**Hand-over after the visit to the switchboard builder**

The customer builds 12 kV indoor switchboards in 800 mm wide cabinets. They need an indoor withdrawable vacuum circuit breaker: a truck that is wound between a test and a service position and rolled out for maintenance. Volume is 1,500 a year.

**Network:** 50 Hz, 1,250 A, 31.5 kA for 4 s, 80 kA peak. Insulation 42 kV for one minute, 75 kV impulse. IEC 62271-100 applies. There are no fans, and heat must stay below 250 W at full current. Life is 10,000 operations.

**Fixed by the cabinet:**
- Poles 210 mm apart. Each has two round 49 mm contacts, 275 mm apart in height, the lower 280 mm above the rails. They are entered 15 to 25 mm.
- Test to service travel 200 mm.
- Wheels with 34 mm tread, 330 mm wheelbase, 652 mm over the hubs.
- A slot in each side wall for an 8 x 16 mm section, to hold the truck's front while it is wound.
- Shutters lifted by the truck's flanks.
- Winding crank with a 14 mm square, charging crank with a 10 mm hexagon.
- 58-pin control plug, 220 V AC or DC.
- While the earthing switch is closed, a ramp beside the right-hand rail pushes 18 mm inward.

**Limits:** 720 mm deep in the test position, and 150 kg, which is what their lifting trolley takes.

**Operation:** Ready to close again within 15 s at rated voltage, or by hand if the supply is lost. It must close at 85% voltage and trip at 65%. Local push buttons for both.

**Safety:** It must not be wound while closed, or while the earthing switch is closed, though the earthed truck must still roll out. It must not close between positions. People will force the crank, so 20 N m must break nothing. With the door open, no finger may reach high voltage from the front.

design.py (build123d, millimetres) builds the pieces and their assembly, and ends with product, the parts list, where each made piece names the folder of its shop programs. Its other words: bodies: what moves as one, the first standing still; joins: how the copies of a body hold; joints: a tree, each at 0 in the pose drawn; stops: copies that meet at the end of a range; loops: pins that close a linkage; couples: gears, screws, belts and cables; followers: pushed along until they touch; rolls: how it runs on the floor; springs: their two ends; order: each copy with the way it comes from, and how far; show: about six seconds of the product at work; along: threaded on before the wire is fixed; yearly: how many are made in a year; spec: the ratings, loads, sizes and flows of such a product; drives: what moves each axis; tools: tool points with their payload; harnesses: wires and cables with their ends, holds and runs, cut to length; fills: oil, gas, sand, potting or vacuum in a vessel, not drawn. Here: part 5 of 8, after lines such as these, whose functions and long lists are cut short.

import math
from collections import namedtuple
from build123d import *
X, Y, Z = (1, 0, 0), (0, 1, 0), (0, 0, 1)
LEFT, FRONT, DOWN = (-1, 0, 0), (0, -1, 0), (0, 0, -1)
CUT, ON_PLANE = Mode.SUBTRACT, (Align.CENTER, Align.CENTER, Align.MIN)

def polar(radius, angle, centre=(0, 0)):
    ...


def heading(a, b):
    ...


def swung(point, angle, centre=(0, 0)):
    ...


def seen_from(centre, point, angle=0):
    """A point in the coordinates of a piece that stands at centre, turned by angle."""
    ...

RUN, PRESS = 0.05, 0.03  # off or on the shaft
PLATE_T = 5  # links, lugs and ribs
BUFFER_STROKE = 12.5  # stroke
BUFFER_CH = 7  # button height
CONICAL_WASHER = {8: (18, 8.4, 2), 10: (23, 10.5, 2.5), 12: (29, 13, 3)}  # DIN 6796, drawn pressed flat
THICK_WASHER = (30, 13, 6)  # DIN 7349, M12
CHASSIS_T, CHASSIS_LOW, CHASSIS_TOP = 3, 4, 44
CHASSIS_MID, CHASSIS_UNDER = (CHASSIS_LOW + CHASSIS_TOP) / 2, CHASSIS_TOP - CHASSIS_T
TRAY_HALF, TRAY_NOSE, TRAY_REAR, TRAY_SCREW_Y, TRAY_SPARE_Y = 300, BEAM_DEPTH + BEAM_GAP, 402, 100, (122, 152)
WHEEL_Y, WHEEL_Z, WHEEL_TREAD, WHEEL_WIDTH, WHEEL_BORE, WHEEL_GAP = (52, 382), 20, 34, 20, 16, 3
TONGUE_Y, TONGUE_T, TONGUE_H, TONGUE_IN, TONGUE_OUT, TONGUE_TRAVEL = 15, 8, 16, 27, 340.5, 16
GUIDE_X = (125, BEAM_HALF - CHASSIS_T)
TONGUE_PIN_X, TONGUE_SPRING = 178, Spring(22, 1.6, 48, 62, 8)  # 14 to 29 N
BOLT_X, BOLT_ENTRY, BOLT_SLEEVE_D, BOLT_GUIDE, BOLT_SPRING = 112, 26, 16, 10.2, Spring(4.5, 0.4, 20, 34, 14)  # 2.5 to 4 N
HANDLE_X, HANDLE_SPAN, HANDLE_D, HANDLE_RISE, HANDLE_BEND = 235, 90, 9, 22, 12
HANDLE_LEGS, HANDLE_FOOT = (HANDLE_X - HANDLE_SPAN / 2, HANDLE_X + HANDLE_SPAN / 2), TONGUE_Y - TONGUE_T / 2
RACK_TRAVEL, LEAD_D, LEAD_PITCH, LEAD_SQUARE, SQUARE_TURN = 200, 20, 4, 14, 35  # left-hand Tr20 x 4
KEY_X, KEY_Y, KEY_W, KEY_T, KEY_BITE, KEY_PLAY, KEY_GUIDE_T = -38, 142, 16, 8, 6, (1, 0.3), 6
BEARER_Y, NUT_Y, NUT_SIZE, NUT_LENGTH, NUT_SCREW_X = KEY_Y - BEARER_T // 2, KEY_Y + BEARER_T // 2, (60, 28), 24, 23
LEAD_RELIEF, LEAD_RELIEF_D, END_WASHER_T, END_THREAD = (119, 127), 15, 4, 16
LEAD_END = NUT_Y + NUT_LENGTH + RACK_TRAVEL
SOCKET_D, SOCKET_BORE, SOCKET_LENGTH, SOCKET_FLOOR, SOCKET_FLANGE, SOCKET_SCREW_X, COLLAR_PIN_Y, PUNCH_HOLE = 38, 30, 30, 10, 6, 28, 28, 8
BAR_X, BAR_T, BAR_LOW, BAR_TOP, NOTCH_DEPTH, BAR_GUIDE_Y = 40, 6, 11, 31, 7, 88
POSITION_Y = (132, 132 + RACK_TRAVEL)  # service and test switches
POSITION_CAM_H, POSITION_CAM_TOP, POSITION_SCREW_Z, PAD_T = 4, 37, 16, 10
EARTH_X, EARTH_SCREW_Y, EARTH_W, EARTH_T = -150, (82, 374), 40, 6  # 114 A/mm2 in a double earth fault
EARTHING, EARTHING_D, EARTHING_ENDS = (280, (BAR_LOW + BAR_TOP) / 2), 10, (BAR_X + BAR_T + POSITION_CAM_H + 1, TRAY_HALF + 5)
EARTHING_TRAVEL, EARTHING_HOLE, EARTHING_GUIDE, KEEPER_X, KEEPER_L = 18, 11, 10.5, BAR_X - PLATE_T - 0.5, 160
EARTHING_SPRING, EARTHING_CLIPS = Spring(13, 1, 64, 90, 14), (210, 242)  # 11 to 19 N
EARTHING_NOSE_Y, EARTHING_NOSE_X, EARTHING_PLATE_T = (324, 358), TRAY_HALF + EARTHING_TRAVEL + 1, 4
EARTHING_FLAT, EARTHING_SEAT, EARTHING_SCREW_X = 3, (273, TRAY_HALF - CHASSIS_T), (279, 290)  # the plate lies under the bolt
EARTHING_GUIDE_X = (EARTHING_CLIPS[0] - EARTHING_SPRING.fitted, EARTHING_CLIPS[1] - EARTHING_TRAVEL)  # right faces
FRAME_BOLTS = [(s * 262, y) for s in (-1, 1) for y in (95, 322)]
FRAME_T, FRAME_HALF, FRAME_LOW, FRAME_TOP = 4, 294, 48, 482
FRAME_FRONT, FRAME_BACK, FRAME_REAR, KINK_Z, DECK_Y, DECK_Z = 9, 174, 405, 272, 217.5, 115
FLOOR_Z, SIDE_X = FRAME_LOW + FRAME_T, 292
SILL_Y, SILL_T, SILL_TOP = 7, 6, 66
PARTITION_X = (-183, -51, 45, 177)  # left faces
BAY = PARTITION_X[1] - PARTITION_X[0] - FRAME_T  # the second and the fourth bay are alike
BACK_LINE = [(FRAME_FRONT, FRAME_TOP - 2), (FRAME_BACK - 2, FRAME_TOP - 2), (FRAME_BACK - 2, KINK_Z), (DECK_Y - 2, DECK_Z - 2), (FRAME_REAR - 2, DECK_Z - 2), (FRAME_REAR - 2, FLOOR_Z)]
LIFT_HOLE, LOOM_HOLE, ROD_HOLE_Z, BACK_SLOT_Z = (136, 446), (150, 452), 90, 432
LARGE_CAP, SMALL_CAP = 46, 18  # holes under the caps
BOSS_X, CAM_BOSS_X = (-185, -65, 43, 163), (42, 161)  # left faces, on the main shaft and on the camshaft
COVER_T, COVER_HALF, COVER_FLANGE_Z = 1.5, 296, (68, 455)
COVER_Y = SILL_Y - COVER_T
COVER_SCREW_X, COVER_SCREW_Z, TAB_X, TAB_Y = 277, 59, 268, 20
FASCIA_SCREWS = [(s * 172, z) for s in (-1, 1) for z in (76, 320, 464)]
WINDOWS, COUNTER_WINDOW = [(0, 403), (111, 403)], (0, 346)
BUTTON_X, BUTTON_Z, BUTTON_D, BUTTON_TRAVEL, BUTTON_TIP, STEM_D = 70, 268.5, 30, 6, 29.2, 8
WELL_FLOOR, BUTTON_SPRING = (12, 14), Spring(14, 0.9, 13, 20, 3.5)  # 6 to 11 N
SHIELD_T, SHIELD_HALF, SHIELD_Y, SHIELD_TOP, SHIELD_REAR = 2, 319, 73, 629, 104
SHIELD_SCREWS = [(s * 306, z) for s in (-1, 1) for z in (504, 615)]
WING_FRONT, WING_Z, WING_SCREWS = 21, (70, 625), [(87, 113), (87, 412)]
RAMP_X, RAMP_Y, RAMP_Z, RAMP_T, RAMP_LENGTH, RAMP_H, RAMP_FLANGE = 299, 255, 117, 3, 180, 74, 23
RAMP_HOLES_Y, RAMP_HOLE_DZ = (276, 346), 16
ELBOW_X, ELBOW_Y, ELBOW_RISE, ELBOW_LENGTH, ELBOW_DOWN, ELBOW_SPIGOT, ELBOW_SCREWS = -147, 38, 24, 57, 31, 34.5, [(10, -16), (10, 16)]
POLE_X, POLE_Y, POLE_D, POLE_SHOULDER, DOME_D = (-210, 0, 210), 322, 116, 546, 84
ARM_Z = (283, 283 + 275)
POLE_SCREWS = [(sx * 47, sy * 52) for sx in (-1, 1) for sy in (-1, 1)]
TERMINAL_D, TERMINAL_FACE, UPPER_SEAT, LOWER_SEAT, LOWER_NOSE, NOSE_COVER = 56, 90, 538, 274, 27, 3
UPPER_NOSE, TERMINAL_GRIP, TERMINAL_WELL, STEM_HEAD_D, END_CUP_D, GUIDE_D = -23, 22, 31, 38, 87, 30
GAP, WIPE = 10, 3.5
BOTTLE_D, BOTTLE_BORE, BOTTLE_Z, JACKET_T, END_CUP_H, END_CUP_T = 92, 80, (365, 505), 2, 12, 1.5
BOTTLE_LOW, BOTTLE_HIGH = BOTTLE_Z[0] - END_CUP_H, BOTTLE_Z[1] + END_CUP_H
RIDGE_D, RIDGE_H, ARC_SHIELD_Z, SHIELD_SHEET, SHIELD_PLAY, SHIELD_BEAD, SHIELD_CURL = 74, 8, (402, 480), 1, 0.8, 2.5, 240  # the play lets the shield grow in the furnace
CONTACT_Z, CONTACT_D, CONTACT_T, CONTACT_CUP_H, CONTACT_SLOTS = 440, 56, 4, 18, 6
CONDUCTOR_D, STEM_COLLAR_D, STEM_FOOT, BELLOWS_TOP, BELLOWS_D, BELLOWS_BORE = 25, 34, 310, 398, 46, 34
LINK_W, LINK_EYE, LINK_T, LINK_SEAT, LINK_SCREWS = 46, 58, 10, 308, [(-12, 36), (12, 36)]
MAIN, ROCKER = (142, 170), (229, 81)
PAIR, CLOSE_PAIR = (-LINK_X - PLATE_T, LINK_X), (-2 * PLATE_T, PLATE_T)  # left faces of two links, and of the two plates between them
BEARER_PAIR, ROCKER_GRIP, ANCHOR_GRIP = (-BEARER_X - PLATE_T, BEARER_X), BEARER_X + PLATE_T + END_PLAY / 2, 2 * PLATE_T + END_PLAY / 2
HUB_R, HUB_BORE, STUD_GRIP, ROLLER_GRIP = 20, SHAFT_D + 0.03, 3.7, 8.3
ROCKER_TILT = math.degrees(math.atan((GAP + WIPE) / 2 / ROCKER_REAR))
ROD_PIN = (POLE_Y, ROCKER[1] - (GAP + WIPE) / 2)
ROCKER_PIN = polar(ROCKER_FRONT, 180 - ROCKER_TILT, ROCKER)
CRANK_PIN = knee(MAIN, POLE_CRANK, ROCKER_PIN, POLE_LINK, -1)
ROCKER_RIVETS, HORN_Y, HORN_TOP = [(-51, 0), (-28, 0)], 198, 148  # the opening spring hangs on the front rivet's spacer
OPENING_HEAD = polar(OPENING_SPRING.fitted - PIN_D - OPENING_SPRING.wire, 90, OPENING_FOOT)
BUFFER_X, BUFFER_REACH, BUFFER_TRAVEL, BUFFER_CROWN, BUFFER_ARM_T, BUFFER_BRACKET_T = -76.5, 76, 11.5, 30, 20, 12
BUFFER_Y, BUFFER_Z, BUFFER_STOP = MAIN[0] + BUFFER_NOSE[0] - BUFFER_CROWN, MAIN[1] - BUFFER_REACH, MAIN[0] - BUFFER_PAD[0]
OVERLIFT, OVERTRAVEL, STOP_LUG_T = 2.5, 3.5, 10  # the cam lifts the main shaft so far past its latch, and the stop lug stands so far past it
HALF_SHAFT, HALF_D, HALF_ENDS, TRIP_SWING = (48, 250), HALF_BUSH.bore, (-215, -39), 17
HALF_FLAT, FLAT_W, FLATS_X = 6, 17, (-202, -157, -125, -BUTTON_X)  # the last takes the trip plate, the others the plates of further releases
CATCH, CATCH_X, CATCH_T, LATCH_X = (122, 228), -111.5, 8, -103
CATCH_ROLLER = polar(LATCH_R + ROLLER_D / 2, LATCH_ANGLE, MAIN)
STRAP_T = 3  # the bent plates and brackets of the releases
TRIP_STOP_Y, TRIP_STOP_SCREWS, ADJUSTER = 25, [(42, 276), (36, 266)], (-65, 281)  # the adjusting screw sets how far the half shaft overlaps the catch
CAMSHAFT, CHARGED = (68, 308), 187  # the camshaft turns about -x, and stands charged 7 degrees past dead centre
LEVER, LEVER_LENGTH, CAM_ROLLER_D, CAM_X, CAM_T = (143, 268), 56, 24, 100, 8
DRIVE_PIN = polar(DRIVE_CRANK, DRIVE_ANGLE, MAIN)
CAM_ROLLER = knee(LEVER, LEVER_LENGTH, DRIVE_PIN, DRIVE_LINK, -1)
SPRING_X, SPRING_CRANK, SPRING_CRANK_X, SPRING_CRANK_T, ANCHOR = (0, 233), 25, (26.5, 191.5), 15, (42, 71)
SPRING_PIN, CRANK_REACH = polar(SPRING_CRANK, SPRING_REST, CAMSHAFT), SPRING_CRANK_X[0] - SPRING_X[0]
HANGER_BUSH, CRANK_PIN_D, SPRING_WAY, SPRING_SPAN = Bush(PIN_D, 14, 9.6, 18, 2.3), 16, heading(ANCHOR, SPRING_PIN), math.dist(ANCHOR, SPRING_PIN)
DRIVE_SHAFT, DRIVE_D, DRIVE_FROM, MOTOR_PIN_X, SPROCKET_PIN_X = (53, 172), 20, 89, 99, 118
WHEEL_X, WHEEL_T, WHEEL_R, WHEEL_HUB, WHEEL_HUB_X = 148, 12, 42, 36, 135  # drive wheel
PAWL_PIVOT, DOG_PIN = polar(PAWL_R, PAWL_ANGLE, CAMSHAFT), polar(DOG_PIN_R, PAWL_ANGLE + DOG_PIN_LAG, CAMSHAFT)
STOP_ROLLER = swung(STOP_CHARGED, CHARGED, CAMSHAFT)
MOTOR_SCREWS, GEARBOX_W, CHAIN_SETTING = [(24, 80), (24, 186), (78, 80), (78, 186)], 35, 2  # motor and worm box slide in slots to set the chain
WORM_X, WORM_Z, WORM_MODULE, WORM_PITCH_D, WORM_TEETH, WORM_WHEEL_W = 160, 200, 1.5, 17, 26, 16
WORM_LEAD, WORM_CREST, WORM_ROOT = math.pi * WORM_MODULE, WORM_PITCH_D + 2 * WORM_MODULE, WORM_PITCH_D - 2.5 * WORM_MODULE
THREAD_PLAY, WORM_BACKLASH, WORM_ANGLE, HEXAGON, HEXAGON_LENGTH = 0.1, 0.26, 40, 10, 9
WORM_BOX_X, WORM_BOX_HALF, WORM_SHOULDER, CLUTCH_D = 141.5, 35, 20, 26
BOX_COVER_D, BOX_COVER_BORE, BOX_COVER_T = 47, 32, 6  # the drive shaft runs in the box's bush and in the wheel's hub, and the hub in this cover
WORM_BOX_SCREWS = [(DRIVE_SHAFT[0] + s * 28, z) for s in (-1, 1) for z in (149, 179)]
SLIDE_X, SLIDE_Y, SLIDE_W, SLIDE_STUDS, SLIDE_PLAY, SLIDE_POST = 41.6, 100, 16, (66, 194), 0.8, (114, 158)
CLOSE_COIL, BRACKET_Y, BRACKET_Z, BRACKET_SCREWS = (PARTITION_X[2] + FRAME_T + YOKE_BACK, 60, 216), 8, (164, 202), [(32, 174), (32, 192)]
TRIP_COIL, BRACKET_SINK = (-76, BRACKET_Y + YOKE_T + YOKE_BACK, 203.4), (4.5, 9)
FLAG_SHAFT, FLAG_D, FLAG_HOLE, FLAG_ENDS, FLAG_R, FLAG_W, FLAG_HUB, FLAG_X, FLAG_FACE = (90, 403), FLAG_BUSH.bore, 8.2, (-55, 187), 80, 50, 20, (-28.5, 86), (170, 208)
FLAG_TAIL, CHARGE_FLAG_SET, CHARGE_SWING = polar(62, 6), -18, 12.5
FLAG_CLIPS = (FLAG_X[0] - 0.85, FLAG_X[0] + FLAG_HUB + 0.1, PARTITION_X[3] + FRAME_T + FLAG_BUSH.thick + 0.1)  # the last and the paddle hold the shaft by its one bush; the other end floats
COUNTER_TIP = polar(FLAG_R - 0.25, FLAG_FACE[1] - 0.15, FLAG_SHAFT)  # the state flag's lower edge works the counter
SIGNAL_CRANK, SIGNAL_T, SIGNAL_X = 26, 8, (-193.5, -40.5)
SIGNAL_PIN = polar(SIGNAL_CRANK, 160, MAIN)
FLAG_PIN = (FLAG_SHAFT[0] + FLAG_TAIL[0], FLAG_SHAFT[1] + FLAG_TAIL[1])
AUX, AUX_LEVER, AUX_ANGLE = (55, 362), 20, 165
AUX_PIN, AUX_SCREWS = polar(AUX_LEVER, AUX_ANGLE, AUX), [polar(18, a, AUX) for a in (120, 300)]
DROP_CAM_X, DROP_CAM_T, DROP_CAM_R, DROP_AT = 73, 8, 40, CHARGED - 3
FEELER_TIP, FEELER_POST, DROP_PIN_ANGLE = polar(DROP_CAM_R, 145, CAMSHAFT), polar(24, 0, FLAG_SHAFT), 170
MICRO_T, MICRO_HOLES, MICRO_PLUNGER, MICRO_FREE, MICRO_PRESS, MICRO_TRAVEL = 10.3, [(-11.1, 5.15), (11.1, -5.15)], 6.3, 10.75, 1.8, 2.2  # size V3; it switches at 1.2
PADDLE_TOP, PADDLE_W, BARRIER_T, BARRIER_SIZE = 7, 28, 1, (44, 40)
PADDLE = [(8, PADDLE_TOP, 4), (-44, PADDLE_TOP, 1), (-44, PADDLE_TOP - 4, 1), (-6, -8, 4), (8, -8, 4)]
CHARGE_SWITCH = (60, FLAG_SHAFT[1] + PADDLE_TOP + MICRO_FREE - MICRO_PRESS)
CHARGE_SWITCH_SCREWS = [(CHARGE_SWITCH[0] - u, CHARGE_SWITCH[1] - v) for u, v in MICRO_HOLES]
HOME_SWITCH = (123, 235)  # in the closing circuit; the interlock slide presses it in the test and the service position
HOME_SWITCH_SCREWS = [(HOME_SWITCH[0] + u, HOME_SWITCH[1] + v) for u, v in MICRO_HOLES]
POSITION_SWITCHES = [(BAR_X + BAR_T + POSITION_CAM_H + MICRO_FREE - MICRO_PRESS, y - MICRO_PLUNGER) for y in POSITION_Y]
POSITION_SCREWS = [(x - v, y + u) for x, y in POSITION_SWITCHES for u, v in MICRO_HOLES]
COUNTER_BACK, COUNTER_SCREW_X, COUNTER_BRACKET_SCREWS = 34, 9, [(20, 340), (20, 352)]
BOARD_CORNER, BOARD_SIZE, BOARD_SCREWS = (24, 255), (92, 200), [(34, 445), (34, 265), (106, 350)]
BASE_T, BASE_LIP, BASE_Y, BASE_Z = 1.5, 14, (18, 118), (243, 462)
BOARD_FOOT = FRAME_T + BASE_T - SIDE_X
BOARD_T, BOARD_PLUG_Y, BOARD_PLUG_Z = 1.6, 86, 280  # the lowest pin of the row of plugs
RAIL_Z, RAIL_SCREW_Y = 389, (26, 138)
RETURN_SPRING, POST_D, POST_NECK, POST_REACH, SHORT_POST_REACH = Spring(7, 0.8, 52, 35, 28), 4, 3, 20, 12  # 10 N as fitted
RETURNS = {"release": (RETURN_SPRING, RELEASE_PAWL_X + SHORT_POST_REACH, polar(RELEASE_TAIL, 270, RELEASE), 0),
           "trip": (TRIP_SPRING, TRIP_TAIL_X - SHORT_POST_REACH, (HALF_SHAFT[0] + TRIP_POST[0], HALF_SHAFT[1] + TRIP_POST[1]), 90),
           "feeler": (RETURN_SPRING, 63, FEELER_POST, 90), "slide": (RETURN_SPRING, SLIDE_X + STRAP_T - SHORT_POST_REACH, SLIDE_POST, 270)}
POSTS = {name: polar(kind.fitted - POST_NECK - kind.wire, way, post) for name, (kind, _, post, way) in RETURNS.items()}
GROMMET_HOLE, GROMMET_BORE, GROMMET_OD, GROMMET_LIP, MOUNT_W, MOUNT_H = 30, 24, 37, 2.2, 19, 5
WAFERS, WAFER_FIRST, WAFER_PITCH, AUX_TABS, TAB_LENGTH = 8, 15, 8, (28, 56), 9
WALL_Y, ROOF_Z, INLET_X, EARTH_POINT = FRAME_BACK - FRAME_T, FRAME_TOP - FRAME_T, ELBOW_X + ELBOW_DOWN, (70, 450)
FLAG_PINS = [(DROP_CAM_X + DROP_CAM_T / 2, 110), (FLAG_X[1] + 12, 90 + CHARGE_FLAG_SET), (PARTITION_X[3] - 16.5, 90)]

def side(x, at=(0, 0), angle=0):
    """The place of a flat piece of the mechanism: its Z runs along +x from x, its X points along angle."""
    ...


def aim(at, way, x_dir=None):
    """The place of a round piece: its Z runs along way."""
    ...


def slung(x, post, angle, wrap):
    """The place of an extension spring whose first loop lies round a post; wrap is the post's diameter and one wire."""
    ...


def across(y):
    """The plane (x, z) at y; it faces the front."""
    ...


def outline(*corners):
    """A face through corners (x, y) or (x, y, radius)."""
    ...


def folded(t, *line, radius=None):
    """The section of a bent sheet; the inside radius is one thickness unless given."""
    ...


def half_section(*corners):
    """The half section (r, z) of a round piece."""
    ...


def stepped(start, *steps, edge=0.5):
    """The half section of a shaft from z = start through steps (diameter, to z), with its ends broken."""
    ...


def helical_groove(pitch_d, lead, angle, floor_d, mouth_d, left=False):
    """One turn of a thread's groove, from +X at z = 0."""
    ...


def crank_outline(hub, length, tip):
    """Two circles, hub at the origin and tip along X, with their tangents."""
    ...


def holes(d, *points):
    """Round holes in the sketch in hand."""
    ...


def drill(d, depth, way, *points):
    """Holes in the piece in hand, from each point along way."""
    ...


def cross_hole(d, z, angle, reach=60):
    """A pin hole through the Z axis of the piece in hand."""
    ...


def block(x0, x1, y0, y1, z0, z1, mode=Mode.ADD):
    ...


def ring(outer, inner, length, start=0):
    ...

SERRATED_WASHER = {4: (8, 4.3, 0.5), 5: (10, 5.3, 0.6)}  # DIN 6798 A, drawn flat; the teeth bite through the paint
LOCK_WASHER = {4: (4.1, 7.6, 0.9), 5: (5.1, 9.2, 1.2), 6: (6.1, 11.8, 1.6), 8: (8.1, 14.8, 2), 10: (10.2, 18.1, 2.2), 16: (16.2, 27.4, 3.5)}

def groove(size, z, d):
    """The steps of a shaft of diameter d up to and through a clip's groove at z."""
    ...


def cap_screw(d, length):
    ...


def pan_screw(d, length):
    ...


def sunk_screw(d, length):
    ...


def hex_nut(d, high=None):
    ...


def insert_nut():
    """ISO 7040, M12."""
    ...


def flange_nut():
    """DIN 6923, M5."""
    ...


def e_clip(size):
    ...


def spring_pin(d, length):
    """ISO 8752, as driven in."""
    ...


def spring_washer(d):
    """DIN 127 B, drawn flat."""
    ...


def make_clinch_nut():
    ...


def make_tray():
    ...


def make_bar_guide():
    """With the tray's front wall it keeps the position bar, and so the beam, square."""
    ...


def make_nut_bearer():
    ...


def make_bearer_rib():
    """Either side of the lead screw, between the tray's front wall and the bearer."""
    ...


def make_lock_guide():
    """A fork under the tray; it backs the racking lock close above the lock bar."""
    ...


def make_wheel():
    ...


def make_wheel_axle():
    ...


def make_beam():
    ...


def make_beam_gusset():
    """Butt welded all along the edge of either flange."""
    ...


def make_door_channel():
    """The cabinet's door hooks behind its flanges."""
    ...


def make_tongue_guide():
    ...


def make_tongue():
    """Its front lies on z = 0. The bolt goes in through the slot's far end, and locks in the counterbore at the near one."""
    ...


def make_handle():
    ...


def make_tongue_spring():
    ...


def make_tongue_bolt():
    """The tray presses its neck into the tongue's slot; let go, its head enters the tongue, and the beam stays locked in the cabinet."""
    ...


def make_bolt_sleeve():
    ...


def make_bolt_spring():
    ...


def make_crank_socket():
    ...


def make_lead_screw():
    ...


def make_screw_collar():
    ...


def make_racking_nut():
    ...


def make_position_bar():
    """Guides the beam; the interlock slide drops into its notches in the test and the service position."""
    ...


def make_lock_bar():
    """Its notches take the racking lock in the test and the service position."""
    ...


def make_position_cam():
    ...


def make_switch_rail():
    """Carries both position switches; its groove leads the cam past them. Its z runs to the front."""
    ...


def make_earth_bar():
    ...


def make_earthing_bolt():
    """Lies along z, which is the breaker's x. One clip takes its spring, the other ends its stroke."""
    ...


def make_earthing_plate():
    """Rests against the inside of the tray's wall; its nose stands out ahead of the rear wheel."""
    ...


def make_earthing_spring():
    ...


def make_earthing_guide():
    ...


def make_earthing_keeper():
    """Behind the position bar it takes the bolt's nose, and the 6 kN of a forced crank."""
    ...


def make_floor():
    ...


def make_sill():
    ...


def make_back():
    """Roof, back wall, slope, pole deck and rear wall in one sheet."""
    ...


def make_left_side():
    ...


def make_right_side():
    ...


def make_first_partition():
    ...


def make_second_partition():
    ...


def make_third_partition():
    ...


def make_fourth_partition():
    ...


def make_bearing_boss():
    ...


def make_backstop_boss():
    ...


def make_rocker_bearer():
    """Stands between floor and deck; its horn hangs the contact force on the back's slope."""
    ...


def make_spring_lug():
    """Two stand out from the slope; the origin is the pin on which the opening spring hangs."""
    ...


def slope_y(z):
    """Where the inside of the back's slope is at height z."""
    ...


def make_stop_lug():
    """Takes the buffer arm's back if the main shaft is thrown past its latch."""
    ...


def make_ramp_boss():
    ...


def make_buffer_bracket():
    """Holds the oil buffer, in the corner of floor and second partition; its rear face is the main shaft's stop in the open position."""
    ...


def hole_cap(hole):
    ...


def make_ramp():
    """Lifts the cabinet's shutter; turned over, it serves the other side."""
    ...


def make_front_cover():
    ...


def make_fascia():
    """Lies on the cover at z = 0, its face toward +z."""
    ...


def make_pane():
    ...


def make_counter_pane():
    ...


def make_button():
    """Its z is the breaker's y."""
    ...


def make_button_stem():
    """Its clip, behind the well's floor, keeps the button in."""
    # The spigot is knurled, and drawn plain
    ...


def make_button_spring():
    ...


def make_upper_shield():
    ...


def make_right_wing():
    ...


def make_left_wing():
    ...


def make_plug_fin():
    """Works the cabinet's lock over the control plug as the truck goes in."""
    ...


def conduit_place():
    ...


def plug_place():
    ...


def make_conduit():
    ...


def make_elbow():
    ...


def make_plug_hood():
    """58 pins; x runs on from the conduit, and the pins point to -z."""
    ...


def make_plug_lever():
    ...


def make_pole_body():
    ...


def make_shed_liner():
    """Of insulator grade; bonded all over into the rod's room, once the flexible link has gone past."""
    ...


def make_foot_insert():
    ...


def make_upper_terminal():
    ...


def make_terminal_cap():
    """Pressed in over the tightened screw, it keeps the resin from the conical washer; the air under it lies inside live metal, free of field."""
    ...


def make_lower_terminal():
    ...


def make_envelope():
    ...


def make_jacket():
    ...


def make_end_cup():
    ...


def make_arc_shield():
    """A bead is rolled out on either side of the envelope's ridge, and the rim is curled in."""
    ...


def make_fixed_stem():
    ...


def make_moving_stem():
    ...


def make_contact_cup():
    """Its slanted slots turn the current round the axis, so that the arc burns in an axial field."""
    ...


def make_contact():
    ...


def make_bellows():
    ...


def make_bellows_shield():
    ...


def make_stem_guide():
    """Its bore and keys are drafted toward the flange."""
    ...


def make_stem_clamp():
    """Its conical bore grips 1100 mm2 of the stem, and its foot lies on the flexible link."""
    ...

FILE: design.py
def worm_blank():
    return Solid.revolve(stepped(-WORM_BOX_HALF - HEXAGON_LENGTH, (14 - RUN, -WORM_SHOULDER), (WORM_CREST, -16), (13, -10), (WORM_CREST, 10), (13, 16), (WORM_CREST, WORM_SHOULDER),
                                 (10 - RUN, WORM_BOX_HALF - 1)), 360, Axis.Z)


def make_worm():
    """One left-hand start, so that the crank charges clockwise; z is the breaker's y, from the wheel's axis."""
    turn = helical_groove(WORM_PITCH_D, WORM_LEAD, WORM_ANGLE, WORM_ROOT, WORM_CREST + 0.6, left=True)
    with BuildPart() as worm:
        add(worm_blank())
        for k in range(-3, 3):
            add(Pos(0, 0, k * WORM_LEAD) * turn, mode=CUT)
        with BuildSketch(Plane.XY.offset(-WORM_BOX_HALF)):
            Circle(8)
            RegularPolygon(HEXAGON / 2, 6, major_radius=False, mode=CUT)  # for the charging crank
        extrude(amount=-HEXAGON_LENGTH, mode=CUT)
    return worm.part


def make_worm_wheel():
    pitch = WORM_MODULE * WORM_TEETH / 2
    base, root, tip = pitch * math.cos(math.radians(20)), pitch - 1.25 * WORM_MODULE, pitch + WORM_MODULE
    involute = lambda r: math.degrees(math.tan(math.acos(base / r)) - math.acos(base / r))
    half = lambda r: math.degrees((WORM_LEAD / 4 - WORM_BACKLASH / 2) / pitch) + involute(pitch) - involute(max(r, base))
    twist = -math.degrees(WORM_WHEEL_W * WORM_MODULE / WORM_PITCH_D / pitch)
    edges = []
    for k in range(WORM_TEETH):
        at = lambda r, s, step=0: polar(r, 90 - twist / 2 + (k + step) * 360 / WORM_TEETH + s * half(r))
        edges += [Edge.make_line(at(root, -1), at(base, -1)), Edge.make_three_point_arc(at(base, -1), at(pitch, -1), at(tip, -1)), Edge.make_line(at(tip, -1), at(tip, 1)),
                  Edge.make_three_point_arc(at(tip, 1), at(pitch, 1), at(base, 1)), Edge.make_line(at(base, 1), at(root, 1)), Edge.make_line(at(root, 1), at(root, -1, 1))]
    with BuildPart() as wheel:
        add(Pos(0, 0, -WORM_WHEEL_W / 2) * Solid.extrude_linear_with_rotation(Face(Wire(edges)), (0, 0, 0), (0, 0, WORM_WHEEL_W), twist))
        Cylinder((BOX_COVER_BORE - RUN) / 2, PARTITION_X[3] - WORM_X - 0.3, align=ON_PLANE)
        Hole((DRIVE_D + RUN) / 2)  # it runs on the drive shaft beside the clutch
        Cylinder((CLUTCH_D - PRESS) / 2, WORM_WHEEL_W, mode=CUT)
    return wheel.part


# ======== Indicators and switches
def make_flag_shaft():
    d = FLAG_D - RUN
    with BuildPart() as shaft:
        revolve(stepped(FLAG_ENDS[0], *[step for x in FLAG_CLIPS for step in groove(6, x, d)], (d, FLAG_ENDS[1])), Axis.Z)
        for x, angle in FLAG_PINS:
            cross_hole(3, x, angle)
    return shaft.part


def flag_blank():
    """A drum sector with two fields, one above the other."""
    sector = outline((0, 0), polar(2 * FLAG_R, FLAG_FACE[0]), polar(2 * FLAG_R, FLAG_FACE[1]))
    with BuildPart() as blank:
        revolve(half_section((0, 0), (FLAG_R, 0), (FLAG_R - 0.45, FLAG_W), (FLAG_R - 2.05, FLAG_W), (FLAG_R - 2.5, 3, 0.8), (0, 3)), Axis.Z)
        extrude(sector, amount=FLAG_W, taper=0.5, mode=Mode.INTERSECT)
        with BuildSketch():
            add(crank_outline(9, math.hypot(*FLAG_TAIL), 7), rotation=heading((0, 0), FLAG_TAIL))
        extrude(amount=3, taper=1)
        for at, boss, bore, high in (((0, 0), 7, FLAG_D, FLAG_HUB), (FLAG_TAIL, 6, 6, 10)):
            with Locations(at):
                Cone(boss + high / 100, boss, high, align=ON_PLANE)
                Cone(bore / 2 - 0.6, bore / 2 - 0.3, high, align=ON_PLANE, mode=CUT)
    return blank.part


def make_flag():
    with BuildPart() as flag:
        add(flag_blank())
        drill(FLAG_D + 0.1, FLAG_HUB, Z, (0, 0, 0))
        drill(6, 10, Z, (*FLAG_TAIL, 0))
        cross_hole(3, 12, 90, reach=8)
    return flag.part


def make_drop_cam():
    """Lets the feeler fall just past dead centre, and lifts it again during the closing stroke."""
    edge, foot = [seen_from(CAMSHAFT, swung(FEELER_TIP, a, FLAG_SHAFT), -DROP_AT) for a in (0, CHARGE_SWING)]
    low, way = math.hypot(*foot), heading((0, 0), edge)
    rise = [polar(low + (DROP_CAM_R - low) * (1 - math.cos(math.pi * k / 12)) / 2, way + 20 + 11 * k) for k in range(13)]
    with BuildPart() as cam:
        with BuildSketch():
            with BuildLine():
                Line(edge, polar(low, way - 14))
                ThreePointArc(polar(low, way - 14), polar(low, way), rise[0])
                Spline(*rise)
                ThreePointArc(rise[-1], polar(DROP_CAM_R, way + 260), edge)
            make_face()
            holes(HUB_BORE)
        extrude(amount=DROP_CAM_T)
        cross_hole(4, DROP_CAM_T / 2, DROP_PIN_ANGLE)
    return cam.part


def make_feeler():
    reach, way = math.dist(FLAG_SHAFT, FEELER_TIP), heading(FLAG_SHAFT, FEELER_TIP)
    with BuildPart() as feeler:
        with BuildSketch():
            add(outline(polar(6, way + 75), (*polar(reach + 0.5, way - 15), 2), polar(reach, way), polar(reach + 1, way - 0.6), (*polar(reach + 6, way - 19), 4), polar(6, way - 105)))
            add(crank_outline(8, 24, 5))
            holes(FLAG_D)
            holes(POST_D, seen_from(FLAG_SHAFT, FEELER_POST))
        extrude(amount=DROP_CAM_T)
        cross_hole(3, DROP_CAM_T / 2, FLAG_PINS[0][1])
    return feeler.part


def make_switch_paddle():
    with BuildPart() as paddle:
        with BuildSketch():
            add(outline(*PADDLE))
            holes(FLAG_D)
        extrude(amount=PADDLE_W)
        cross_hole(3, PADDLE_W / 2, FLAG_PINS[2][1])
    return paddle.part


def make_switch_barrier():
    """Keeps the charge switches' tabs from the flag."""
    with BuildPart() as barrier:
        with BuildSketch():
            with Locations((4, 0)):
                RectangleRounded(*BARRIER_SIZE, 1)
            holes(3.4, *MICRO_HOLES)
        extrude(amount=BARRIER_T)
    return barrier.part


def make_auxiliary_switch_body():
    """Each wafer has a make contact between its upper tabs and a break contact between its lower ones; its mounting face lies on z = 0."""
    with BuildPart() as body:
        with BuildSketch(Plane.XY, Plane.XY.offset(77)):
            RectangleRounded(50, 54, 5)
        extrude(amount=9)
        with BuildSketch():
            RectangleRounded(42, 40, 4)
        extrude(amount=80)
        wafers = [Plane.XY.offset(WAFER_FIRST + WAFER_PITCH * k) for k in range(WAFERS)]
        with BuildSketch(*wafers):
            RectangleRounded(46, 48, 4)
        extrude(amount=3.4, both=True)
        with BuildSketch(*wafers), GridLocations(*AUX_TABS, 2, 2):
            Rectangle(0.8, TAB_LENGTH)
        extrude(amount=2.4, both=True)
        drill(FLAG_D + 0.1, 80, Z, (0, 0, 0))
        drill(5, 9, Z, *[(*seen_from(AUX, p), 0) for p in AUX_SCREWS])
    return body.part


def make_auxiliary_switch_shaft():
    with BuildPart() as shaft:
        revolve(stepped(SIGNAL_X[0], (FLAG_D, PARTITION_X[0] + FRAME_T + 80)), Axis.Z)
        cross_hole(3, SIGNAL_X[0] + SIGNAL_T / 2, AUX_ANGLE + 90)
    return shaft.part


def make_counter_body():
    z = COUNTER_WINDOW[1]
    with BuildPart() as body:
        with BuildSketch(across(COUNTER_BACK)), Locations(COUNTER_WINDOW):
            RectangleRounded(32, 28, 2)
        extrude(amount=COUNTER_BACK - FRAME_FRONT)
        block(-11, 11, FRAME_FRONT, FRAME_FRONT + 1, z - 4, z + 4, CUT)
        drill(6.1, 16, DOWN, (0, COUNTER_TIP[0], z + 14))
        drill(3, 8, FRONT, (-COUNTER_SCREW_X, COUNTER_BACK, z), (COUNTER_SCREW_X, COUNTER_BACK, z))
    return body.part


def make_counter_plunger():
    with BuildPart() as plunger:
        revolve(stepped(COUNTER_WINDOW[1] - 2, (6, COUNTER_TIP[1])), Axis.Z)
    return plunger.part


def make_counter_bracket():
    wall, z = PARTITION_X[1] + FRAME_T + 1, COUNTER_WINDOW[1]
    with BuildPart() as bracket:
        with BuildSketch(Plane.XY.offset(z)):
            add(folded(2, (wall, 12), (wall, COUNTER_BACK + 1), (16, COUNTER_BACK + 1)))
        extrude(amount=12, both=True)
        with BuildSketch(Plane.YZ.offset(wall)), Locations(*COUNTER_BRACKET_SCREWS):
            SlotCenterToCenter(3, 4.5, rotation=90)  # to set the stroke
        extrude(amount=1, both=True, mode=CUT)
        drill(3.4, 2, Y, (-COUNTER_SCREW_X, COUNTER_BACK, z), (COUNTER_SCREW_X, COUNTER_BACK, z))
    return bracket.part


def make_control_board():
    with BuildPart() as board:
        with BuildSketch():
            Rectangle(*BOARD_SIZE, align=Align.MIN)
            holes(4.3, *[seen_from(BOARD_CORNER, p) for p in BOARD_SCREWS])
        extrude(amount=BOARD_T)
    return board.part


def make_board_base():
    """Lies between the left side and the standoffs; its lip guards the board's front edge."""
    x, y = BOARD_FOOT - BASE_T / 2, BASE_Y[0] + BASE_T / 2
    with BuildPart() as base:
        with BuildSketch(Plane.XY.offset(BASE_Z[0])):
            add(folded(BASE_T, (x, BASE_Y[1]), (x, y), (BOARD_FOOT + BASE_LIP, y)))
        extrude(amount=BASE_Z[1] - BASE_Z[0])
        drill(4.5, BASE_T, LEFT, *[(BOARD_FOOT, *p) for p in BOARD_SCREWS])
        drill(8, BASE_T, LEFT, (BOARD_FOOT, *WING_SCREWS[1]))
    return base.part


def make_hat_rail():
    """DIN rail 35 x 7.5 along y, its back on z = 0; it takes the delay unit of an undervoltage release."""
    with BuildPart() as rail:
        with BuildSketch(across(RAIL_SCREW_Y[1] + 10)):
            add(folded(1, (-17.5, 7), (-13, 7), (-13, 0.5), (13, 0.5), (13, 7), (17.5, 7), radius=0.5))
        extrude(amount=RAIL_SCREW_Y[1] - RAIL_SCREW_Y[0] + 20)
        drill(5.3, 1, Z, *[(0, y, 0) for y in RAIL_SCREW_Y])
    return rail.part


# ======== Wiring
def make_grommet():
    """For a panel of the frame's thickness that lies on z = 0; its tapered bead is pushed through."""
    bore, hole, rim, low, high = GROMMET_BORE / 2, GROMMET_HOLE / 2, GROMMET_OD / 2, -GROMMET_LIP, FRAME_T + GROMMET_LIP
    with BuildPart() as grommet:
        revolve(half_section((bore, low - 1, 1), (hole - 1, low - 1), (hole + 1, -1), (hole + 1, 0), (hole, 0), (hole, FRAME_T), (rim, FRAME_T), (rim, high, 1), (bore, high, 1)), Axis.Z)
    return grommet.part


def make_tie_mount():
    """The bundle lies along X on its bridge."""
    with BuildPart() as mount:
        with BuildSketch():
            RectangleRounded(MOUNT_W, MOUNT_W, 2)
        extrude(amount=1.8)
        Box(10, 8, MOUNT_H, align=ON_PLANE)
        block(-2.6, 2.6, -4, 4, 1.8, MOUNT_H - 1.4, CUT)
    return mount.part


Tie = namedtuple("Tie", "foot up along bundle")


def on_wall(x, z, along, bundle):
    if z > KINK_Z:
        return Tie((x, WALL_Y, z), FRONT, along, bundle)
    way = heading(*BACK_LINE[2:4])
    return Tie((x, slope_y(z), z), (0, *polar(1, way - 90)), (0, *polar(1, way)), bundle)


def under_tray(x, y, along, bundle=5):
    return Tie((x, y, CHASSIS_UNDER), DOWN, along, bundle)


# Where the looms are tied, and how thick they are there
FRAME_TIES = {
    "inlet": Tie((INLET_X, 105, ROOF_Z), DOWN, Y, 20), "left": on_wall(-240, 435, Z, 13), "switch drop": on_wall(INLET_X, 385, Z, 15),
    "drop 1": on_wall(INLET_X, 285, Z, 8), "drop 2": on_wall(-160, 212, Z, 8), "drop 3": on_wall(-160, 135, Z, 8), "floor": Tie((-160, 130, FLOOR_Z), Z, Y, 8),
    "middle": on_wall(0, 456, X, 13), "right": on_wall(105, LOOM_HOLE[1], X, 13),
    "coil 1": on_wall(62, 400, Z, 5), "coil 2": on_wall(62, 345, Z, 5), "switches": Tie((150, 100, ROOF_Z), DOWN, Y, 9),
    "home 1": on_wall(28, 395, Z, 5), "home 2": on_wall(28, 300, Z, 5),
    "motor 1": on_wall(150, 390, Z, 5), "motor 2": on_wall(150, 295, Z, 5), "motor 3": on_wall(150, 140, Z, 5),
}
CHASSIS_TIES = {"service": under_tray(100, 195, Y), "side": under_tray(115, 270, Y), "back": under_tray(-105, 310, Y), "riser": under_tray(-115, 180, Y),
                **{name: Tie((x, TRAY_REAR - CHASSIS_T, CHASSIS_MID), FRONT, X, 5) for name, x in (("rear right", 40), ("rear left", -40))}}


if __name__ == "__main__":
    SIDES = (-1, 1)
    P1, P2, P3, P4 = PARTITION_X
    poles = [Pos(x, POLE_Y, 0) for x in POLE_X]
    arms = [aim((x, POLE_Y + TERMINAL_FACE, z), Y, LEFT) for x in POLE_X for z in ARM_Z]
    frame_bolts = [aim((*p, CHASSIS_UNDER), DOWN) for p in FRAME_BOLTS]
    pole_bolts = [pole * aim((*p, DECK_Z - FRAME_T), DOWN) for pole in poles for p in POLE_SCREWS]
    link_bolts = [pole * aim((*p, LOWER_SEAT - LINK_T), DOWN) for pole in poles for p in LINK_SCREWS]
    main_joints = [pole * seat for seat in (Pos(0, 0, UPPER_SEAT + TERMINAL_GRIP), aim((0, 0, LINK_SEAT - LINK_T), DOWN)) for pole in poles]

    wheels = [aim((s * TRAY_HALF, y, WHEEL_Z), (s, 0, 0), Y) for s in SIDES for y in WHEEL_Y]
    bearings, backstops = [side(x, MAIN) for x in BOSS_X], [side(x, CAMSHAFT) for x in CAM_BOSS_X]
    earth_screws, buffer = [aim((EARTH_X, y, CHASSIS_UNDER - EARTH_T), DOWN) for y in EARTH_SCREW_Y], aim((BUFFER_X, BUFFER_Y - BUFFER_STROKE - 3 - BUFFER_CH, BUFFER_Z), Y, X)
    ramp_seats = [aim((s * SIDE_X, y, RAMP_Z - RAMP_HOLE_DZ), (s, 0, 0)) for s in SIDES for y in RAMP_HOLES_Y]
    crank_pins = [aim((SPRING_CRANK_X[0], *SPRING_PIN), LEFT), aim((SPRING_CRANK_X[1] + SPRING_CRANK_T, *SPRING_PIN), X)]

    def pins(point, *planes):
        return [aim((x, *point), X if x < 0 or x == CAM_X else LEFT, Z if point == ROD_PIN else Y) for x in planes]

    long_pins = [*pins(CRANK_PIN, *POLE_X), *pins(ROCKER_PIN, *POLE_X[::2]), *pins(DRIVE_PIN, CAM_X), *pins(CAM_ROLLER, CAM_X)]
    rocker_pins, lock_pins, short_pins = pins(ROCKER, *POLE_X), pins(ROCKER_PIN, POLE_X[1]), pins(ROD_PIN, *POLE_X)
    anchor_pins = [*pins(ANCHOR, *SPRING_X), *pins(OPENING_HEAD, *POLE_X)]
    plate_screws = [aim((x, EARTHING[0], EARTHING[1] - EARTHING_FLAT - EARTHING_PLATE_T), DOWN) for x in EARTHING_SCREW_X]
    rivets = [side(x, ROCKER, -ROCKER_TILT) * Pos(*p) for x in POLE_X for p in ROCKER_RIVETS]
    axles = [side(P1, CATCH), side(P3, LEVER)]
    link_studs = [aim((SIGNAL_X[0], *SIGNAL_PIN), LEFT, Y), aim((SIGNAL_X[0], *AUX_PIN), LEFT, Y), side(SIGNAL_X[1] + SIGNAL_T, SIGNAL_PIN), aim((FLAG_X[0], *FLAG_PIN), LEFT, Y),
                  *[aim((P3, SLIDE_Y, z), LEFT, Y) for z in SLIDE_STUDS]]
    roller_studs, pawl_stud = [side(CATCH_X + CATCH_T, CATCH_ROLLER), side(WHEEL_X + WHEEL_T, STOP_ROLLER)], aim((WHEEL_X, *PAWL_PIVOT), LEFT, Y)
    solenoids = [aim(CLOSE_COIL, FRONT, DOWN), Location(TRIP_COIL)]
    hangers = [side(x, p, SPRING_WAY + turn) for p, turn in ((SPRING_PIN, 180), (ANCHOR, 0)) for x in SPRING_X]
    tongue_bolts = [aim((s * BOLT_X, 0, CHASSIS_MID), Y) for s in SIDES]
    nut_screws = [aim((s * NUT_SCREW_X, BEARER_Y, CHASSIS_MID), FRONT) for s in SIDES]
    handle_screws = [aim((s * x, TONGUE_Y + TONGUE_T / 2, CHASSIS_MID), Y) for s in SIDES for x in HANDLE_LEGS]
    top_screws = [Pos(s * TAB_X, TAB_Y, FRAME_TOP + COVER_T) for s in SIDES]
    wing_screws = [aim((s * (SIDE_X + SHIELD_T), *p), (s, 0, 0)) for s in SIDES for p in WING_SCREWS]
    shield_screws = [aim((x, SHIELD_Y - SHIELD_T, z), FRONT) for x, z in SHIELD_SCREWS]
    axle_screws = [axle * end for axle in axles for end in (Rot(180, 0, 0), Pos(0, 0, BAY + 2 * FRAME_T))]
    bracket_screws = [aim((x, *p), way) for x, way in ((P1, LEFT), (P2 + FRAME_T, X)) for p in BRACKET_SCREWS]
    motor_screws, box_screws = [aim((P3, *p), LEFT) for p in MOTOR_SCREWS], [side(P4 + FRAME_T, p) for p in WORM_BOX_SCREWS]
    charge_nuts, home_nuts = [side(P4 + FRAME_T, p) for p in CHARGE_SWITCH_SCREWS], [side(P3 + FRAME_T, p) for p in HOME_SWITCH_SCREWS]
    trip_face, adjuster = aim((-BUTTON_X, HALF_SHAFT[0] - HALF_FLAT - STRAP_T, HALF_SHAFT[1]), FRONT, X), aim((ADJUSTER[0], 0, ADJUSTER[1]), FRONT)
    switches = [*[side(P4 - k * MICRO_T, CHARGE_SWITCH, 180) for k in (1, 2, 3)], *[Location((*p, CHASSIS_UNDER - PAD_T - MICRO_T), 90) for p in POSITION_SWITCHES], side(P3 - MICRO_T, HOME_SWITCH)]
    buttons = [aim((s * BUTTON_X, 0, BUTTON_Z), Y, X) for s in SIDES]
    posts = {name: [aim((x, *POSTS[name]), fixed), aim((x, *post), moving)] for (name, (_, x, post, _)), fixed, moving in zip(RETURNS.items(), (LEFT, LEFT, X, LEFT), (X, LEFT, LEFT, LEFT))}
    returns = {name: slung(x, post, way, POST_NECK + kind.wire) for name, (kind, x, post, way) in RETURNS.items()}
    face, rail, flip = Location(across(COVER_Y)), aim((SIDE_X - FRAME_T, 0, RAIL_Z), LEFT, Z), Rot(180, 0, 0)

    def at(piece, places, z=0):
        return [place * Pos(0, 0, z) * piece for place in places]

    assembly = Compound(children=[
        Pos(0, 0, FRAME_LOW) * make_floor(),  # Floor-1
        Location(across(SILL_Y + SILL_T)) * make_sill(),  # Sill-1
        Location() * make_back(),  # Back-1
        side(-SIDE_X) * make_left_side(),  # Left side-1
        side(SIDE_X - FRAME_T) * make_right_side(),  # Right side-1
        side(P1) * make_first_partition(),  # First partition-1
        side(P2) * make_second_partition(),  # Second partition-1
        side(P3) * make_third_partition(),  # Third partition-1
        side(P4) * make_fourth_partition(),  # Fourth partition-1
        *at(make_bearing_boss(), bearings),  # Bearing boss
        *at(make_backstop_boss(), backstops),  # Backstop boss
        *at(make_rocker_bearer(), [side(x + dx) for x in POLE_X for dx in BEARER_PAIR]),  # Rocker bearer
        *at(make_spring_lug(), [side(x + dx, OPENING_HEAD) for x in POLE_X for dx in CLOSE_PAIR]),  # Spring lug
        side(BUFFER_X - STOP_LUG_T / 2) * make_stop_lug(),  # Stop lug-1
        *at(make_ramp_boss(), ramp_seats),  # Ramp boss
        *at(hex_nut(10, 8), [Pos(*p, FLOOR_Z) for p in FRAME_BOLTS]),  # Weld nut
        Location(across(BUFFER_STOP)) * make_buffer_bracket(),  # Buffer bracket-1
        *at(hole_cap(LARGE_CAP), [aim((s * SIDE_X, *MAIN), (s, 0, 0)) for s in SIDES]),  # Large cap
        *at(hole_cap(SMALL_CAP), [aim((s * SIDE_X, *ROCKER), (s, 0, 0)) for s in SIDES]),  # Small cap
        *at(make_ramp(), [aim((s * RAMP_X, RAMP_Y, RAMP_Z), (s, 0, 0), Y) for s in SIDES]),  # Ramp
        *at(ring(16, 8.4, 1.6), ramp_seats, RAMP_X + RAMP_T - SIDE_X),  # Ramp washer
        *at(cap_screw(8, 16), ramp_seats, RAMP_X + RAMP_T + 1.6 - SIDE_X),  # Ramp screw

        Location() * make_tray(),  # Tray-1
        *at(make_wheel(), wheels, WHEEL_GAP + 0.1),  # Wheel
        *at(make_wheel_axle(), wheels),  # Wheel axle
        *at(ring(30, 17, WHEEL_GAP), wheels),  # Wheel washer
        *at(insert_nut(), [w * flip for w in wheels], CHASSIS_T),  # Axle nut
        aim((TRAY_HALF, TRAY_SCREW_Y, CHASSIS_MID), X) * pan_screw(6, 10),  # Earth screw-1
        aim((TRAY_HALF - CHASSIS_T, TRAY_SCREW_Y, CHASSIS_MID), LEFT) * make_clinch_nut(),  # Earth screw nut-1
        Location(across(NUT_Y)) * make_nut_bearer(),  # Nut bearer-1
        *at(make_bearer_rib(), [side(s * (LEAD_D + 1 + PLATE_T) / 2 - PLATE_T / 2) for s in SIDES]),  # Bearer rib
        aim((0, NUT_Y, CHASSIS_MID), Y, X) * make_racking_nut(),  # Racking nut-1
        *at(spring_washer(6), nut_screws),  # Racking nut washer
        *at(cap_screw(6, 25), nut_screws, LOCK_WASHER[6][2]),  # Racking nut screw
        Pos(EARTH_X, 0, 0) * make_earth_bar(),  # Earth bar-1
        *at(hex_nut(10, 8), [Pos(EARTH_X, y, CHASSIS_TOP) for y in EARTH_SCREW_Y]),  # Earth bar nut
        *at(ring(*CONICAL_WASHER[10]), earth_screws),  # Earth bar washer
        *at(cap_screw(10, 20), earth_screws, CONICAL_WASHER[10][2]),  # Earth bar screw
        side(KEEPER_X, EARTHING) * make_earthing_keeper(),  # Earthing keeper-1
        *at(make_earthing_guide(), [side(x, EARTHING) for x in EARTHING_GUIDE_X], -PLATE_T),  # Earthing guide
        side(0, EARTHING) * make_earthing_bolt(),  # Earthing bolt-1
        side(EARTHING_GUIDE_X[0], EARTHING) * make_earthing_spring(),  # Earthing spring-1
        *at(e_clip(8), [side(x, EARTHING, 90) for x in EARTHING_CLIPS]),  # Earthing bolt clip
        Pos(0, 0, EARTHING[1] - EARTHING_FLAT - EARTHING_PLATE_T) * make_earthing_plate(),  # Earthing plate-1
        *at(spring_washer(4), plate_screws),  # Earthing plate washer
        *at(cap_screw(4, 12), plate_screws, LOCK_WASHER[4][2]),  # Earthing plate screw
        Pos(KEY_X, KEY_Y, CHASSIS_UNDER - KEY_GUIDE_T) * make_lock_guide(),  # Lock guide-1
        Location(across(0)) * make_switch_rail(),  # Switch rail-1
        *at(cap_screw(3, 25), [aim((*p, CHASSIS_UNDER - PAD_T - MICRO_T), DOWN) for p in POSITION_SCREWS]),  # Position switch screw
        *at(ring(25, 10.5, FRAME_LOW - CHASSIS_TOP), [Pos(*p, CHASSIS_TOP) for p in FRAME_BOLTS]),  # Frame washer
        *at(spring_washer(10), frame_bolts),  # Frame lock washer
        *at(cap_screw(10, 25), frame_bolts, LOCK_WASHER[10][2]),  # Frame screw
        Location(across(BAR_GUIDE_Y)) * make_bar_guide(),  # Bar guide-1
        Location() * make_beam(),  # Beam-1
        *at(make_beam_gusset(), [Pos(0, 0, z) for z in (CHASSIS_LOW, CHASSIS_UNDER)]),  # Beam gusset
        Location() * make_door_channel(),  # Door channel-1
        *at(make_tongue_guide(), [side(s * (x + CHASSIS_T / 2) - CHASSIS_T / 2) for s in SIDES for x in GUIDE_X]),  # Tongue guide
        side(KEY_X - KEY_T / 2) * make_lock_bar(),  # Lock bar-1
        side(BAR_X) * make_position_bar(),  # Position bar-1
        Pos(BAR_X + BAR_T, POSITION_Y[1], BAR_LOW) * make_position_cam(),  # Position cam-1
        aim((BAR_X + BAR_T + POSITION_CAM_H, POSITION_Y[1], POSITION_SCREW_Z), X) * sunk_screw(3, 10),  # Position cam screw-1
        *at(make_tongue(), [aim((0, HANDLE_FOOT, CHASSIS_MID), FRONT, (s, 0, 0)) for s in SIDES]),  # Tongue
        *at(make_handle(), [Pos(s * HANDLE_X, 0, CHASSIS_MID) for s in SIDES]),  # Handle
        *at(spring_washer(5), handle_screws),  # Handle washer
        *at(cap_screw(5, 16), handle_screws, LOCK_WASHER[5][2]),  # Handle screw
        *at(spring_pin(4, 22), [aim((s * TONGUE_PIN_X, TONGUE_Y - 11, CHASSIS_MID), Y) for s in SIDES]),  # Tongue pin
        *at(make_tongue_spring(), [aim((s * (GUIDE_X[0] + CHASSIS_T), TONGUE_Y, CHASSIS_MID), (s, 0, 0)) for s in SIDES]),  # Tongue spring
        *at(make_bolt_sleeve(), tongue_bolts),  # Bolt sleeve
        *at(make_bolt_spring(), tongue_bolts),  # Bolt spring
        *at(make_tongue_bolt(), tongue_bolts),  # Tongue bolt
        aim((0, 0, CHASSIS_MID), FRONT, X) * make_crank_socket(),  # Crank socket-1
        *at(pan_screw(6, 16), [aim((s * SOCKET_SCREW_X, -SOCKET_FLANGE, CHASSIS_MID), FRONT) for s in SIDES]),  # Socket screw
        *at(make_clinch_nut(), [aim((s * SOCKET_SCREW_X, CHASSIS_T, CHASSIS_MID), Y) for s in SIDES]),  # Socket nut
        aim((0, 0, CHASSIS_MID), Y, X) * make_lead_screw(),  # Lead screw-1
        aim((0, 0, CHASSIS_MID), Y, X) * make_screw_collar(),  # Screw collar-1
        Pos(0, COLLAR_PIN_Y, CHASSIS_MID - 14) * spring_pin(5, 28),  # Collar pin-1
        aim((0, LEAD_END, CHASSIS_MID), Y) * ring(23, 8.4, END_WASHER_T),  # End washer-1
        aim((0, LEAD_END + END_WASHER_T, CHASSIS_MID), Y) * cap_screw(8, 16),  # End screw-1

        Location() * make_front_cover(),  # Front cover-1
        *at(ring(18, 6.4, 1.6), [aim((s * COVER_SCREW_X, COVER_Y, COVER_SCREW_Z), FRONT) for s in SIDES]),  # Cover washer
        *at(pan_screw(6, 10), [aim((s * COVER_SCREW_X, COVER_Y - 1.6, COVER_SCREW_Z), FRONT) for s in SIDES]),  # Cover screw
        *at(ring(*SERRATED_WASHER[4]), top_screws),  # Cover top washer
        *at(pan_screw(4, 6), top_screws, SERRATED_WASHER[4][2]),  # Cover top screw
        face * make_fascia(),  # Fascia-1
        *at(pan_screw(2.2, 6.5), [aim((x, SILL_Y, z), Y) for x, z in FASCIA_SCREWS]),  # Fascia screw
        buttons[0] * make_button(),  # Trip button-1
        buttons[1] * make_button(),  # Close button-1
        *at(make_button_stem(), buttons),  # Button stem
        *at(make_pane(), [face * Pos(*w) for w in WINDOWS]),  # Pane
        face * Pos(*COUNTER_WINDOW) * make_counter_pane(),  # Counter pane-1
        *at(make_button_spring(), buttons, WELL_FLOOR[0] - BUTTON_SPRING.fitted),  # Button spring
        *at(e_clip(6), buttons, WELL_FLOOR[1]),  # Button clip
        Location() * make_upper_shield(),  # Upper shield-1
        Location() * make_plug_fin(),  # Plug fin-1
        Location() * make_left_wing(),  # Left wing-1
        Location() * make_right_wing(),  # Right wing-1
        *at(ring(*SERRATED_WASHER[4]), wing_screws),  # Wing washer
        *at(pan_screw(4, 8), wing_screws, SERRATED_WASHER[4][2]),  # Wing screw
        *at(ring(*SERRATED_WASHER[5]), shield_screws),  # Shield washer
        *at(pan_screw(5, 12), shield_screws, SERRATED_WASHER[5][2]),  # Shield screw
        *at(flange_nut(), [aim((x, SHIELD_Y + SHIELD_T, z), Y) for x, z in SHIELD_SCREWS]),  # Shield nut
        Pos(ELBOW_X, ELBOW_Y, FRAME_TOP) * make_elbow(),  # Elbow-1
        *at(cap_screw(4, 12), [aim((ELBOW_X + dx, ELBOW_Y + dy, FRAME_TOP - FRAME_T), DOWN) for dx, dy in ELBOW_SCREWS]),  # Elbow screw
        conduit_place() * make_conduit(),  # Conduit-1
        plug_place() * make_plug_hood(),  # Plug hood-1
        plug_place() * make_plug_lever(),  # Plug lever-1

        *at(make_pole_body(), poles),  # Pole body
        *at(make_foot_insert(), [pole * Pos(*p) for pole in poles for p in POLE_SCREWS], DECK_Z),  # Foot insert
        *at(spring_washer(10), pole_bolts),  # Pole washer
        *at(cap_screw(10, 25), pole_bolts, LOCK_WASHER[10][2]),  # Pole screw
        *at(make_upper_terminal(), poles),  # Upper terminal
        *at(make_lower_terminal(), poles),  # Lower terminal
        *at(ring(*THICK_WASHER), main_joints),  # Pressure washer
        *at(ring(*CONICAL_WASHER[12]), main_joints, THICK_WASHER[2]),  # Conical washer
        *at(cap_screw(12, 55), main_joints[:3], THICK_WASHER[2] + CONICAL_WASHER[12][2]),  # Terminal screw
        *at(make_terminal_cap(), poles),  # Terminal cap
        *at(make_shed_liner(), poles),  # Shed liner
        *at(make_envelope(), poles),  # Envelope
        *at(make_jacket(), poles),  # Jacket
        *at(make_arc_shield(), [pole * flip for pole in poles], -ARC_SHIELD_Z[1]),  # Arc shield
        *at(make_end_cup(), [pole * end for pole in poles for end in (Pos(0, 0, BOTTLE_HIGH) * flip, Pos(0, 0, BOTTLE_LOW))]),  # End cup
        *at(make_fixed_stem(), poles),  # Fixed stem
        *at(make_moving_stem(), poles),  # Moving stem
        *at(make_contact(), [pole * end for pole in poles for end in (Pos(0, 0, CONTACT_Z), Pos(0, 0, CONTACT_Z - GAP) * flip)]),  # Contact
        *at(make_contact_cup(), [pole * end for pole in poles for end in (Pos(0, 0, CONTACT_Z) * flip, Pos(0, 0, CONTACT_Z - GAP))], -CONTACT_T - CONTACT_CUP_H),  # Contact cup
        *at(make_bellows(), poles, BOTTLE_LOW + END_CUP_T),  # Bellows
        *at(make_bellows_shield(), [pole * flip for pole in poles], -BELLOWS_TOP - SHIELD_SHEET),  # Bellows shield
        *at(make_stem_guide(), poles),  # Stem guide
        *at(make_stem_clamp(), poles),  # Stem clamp
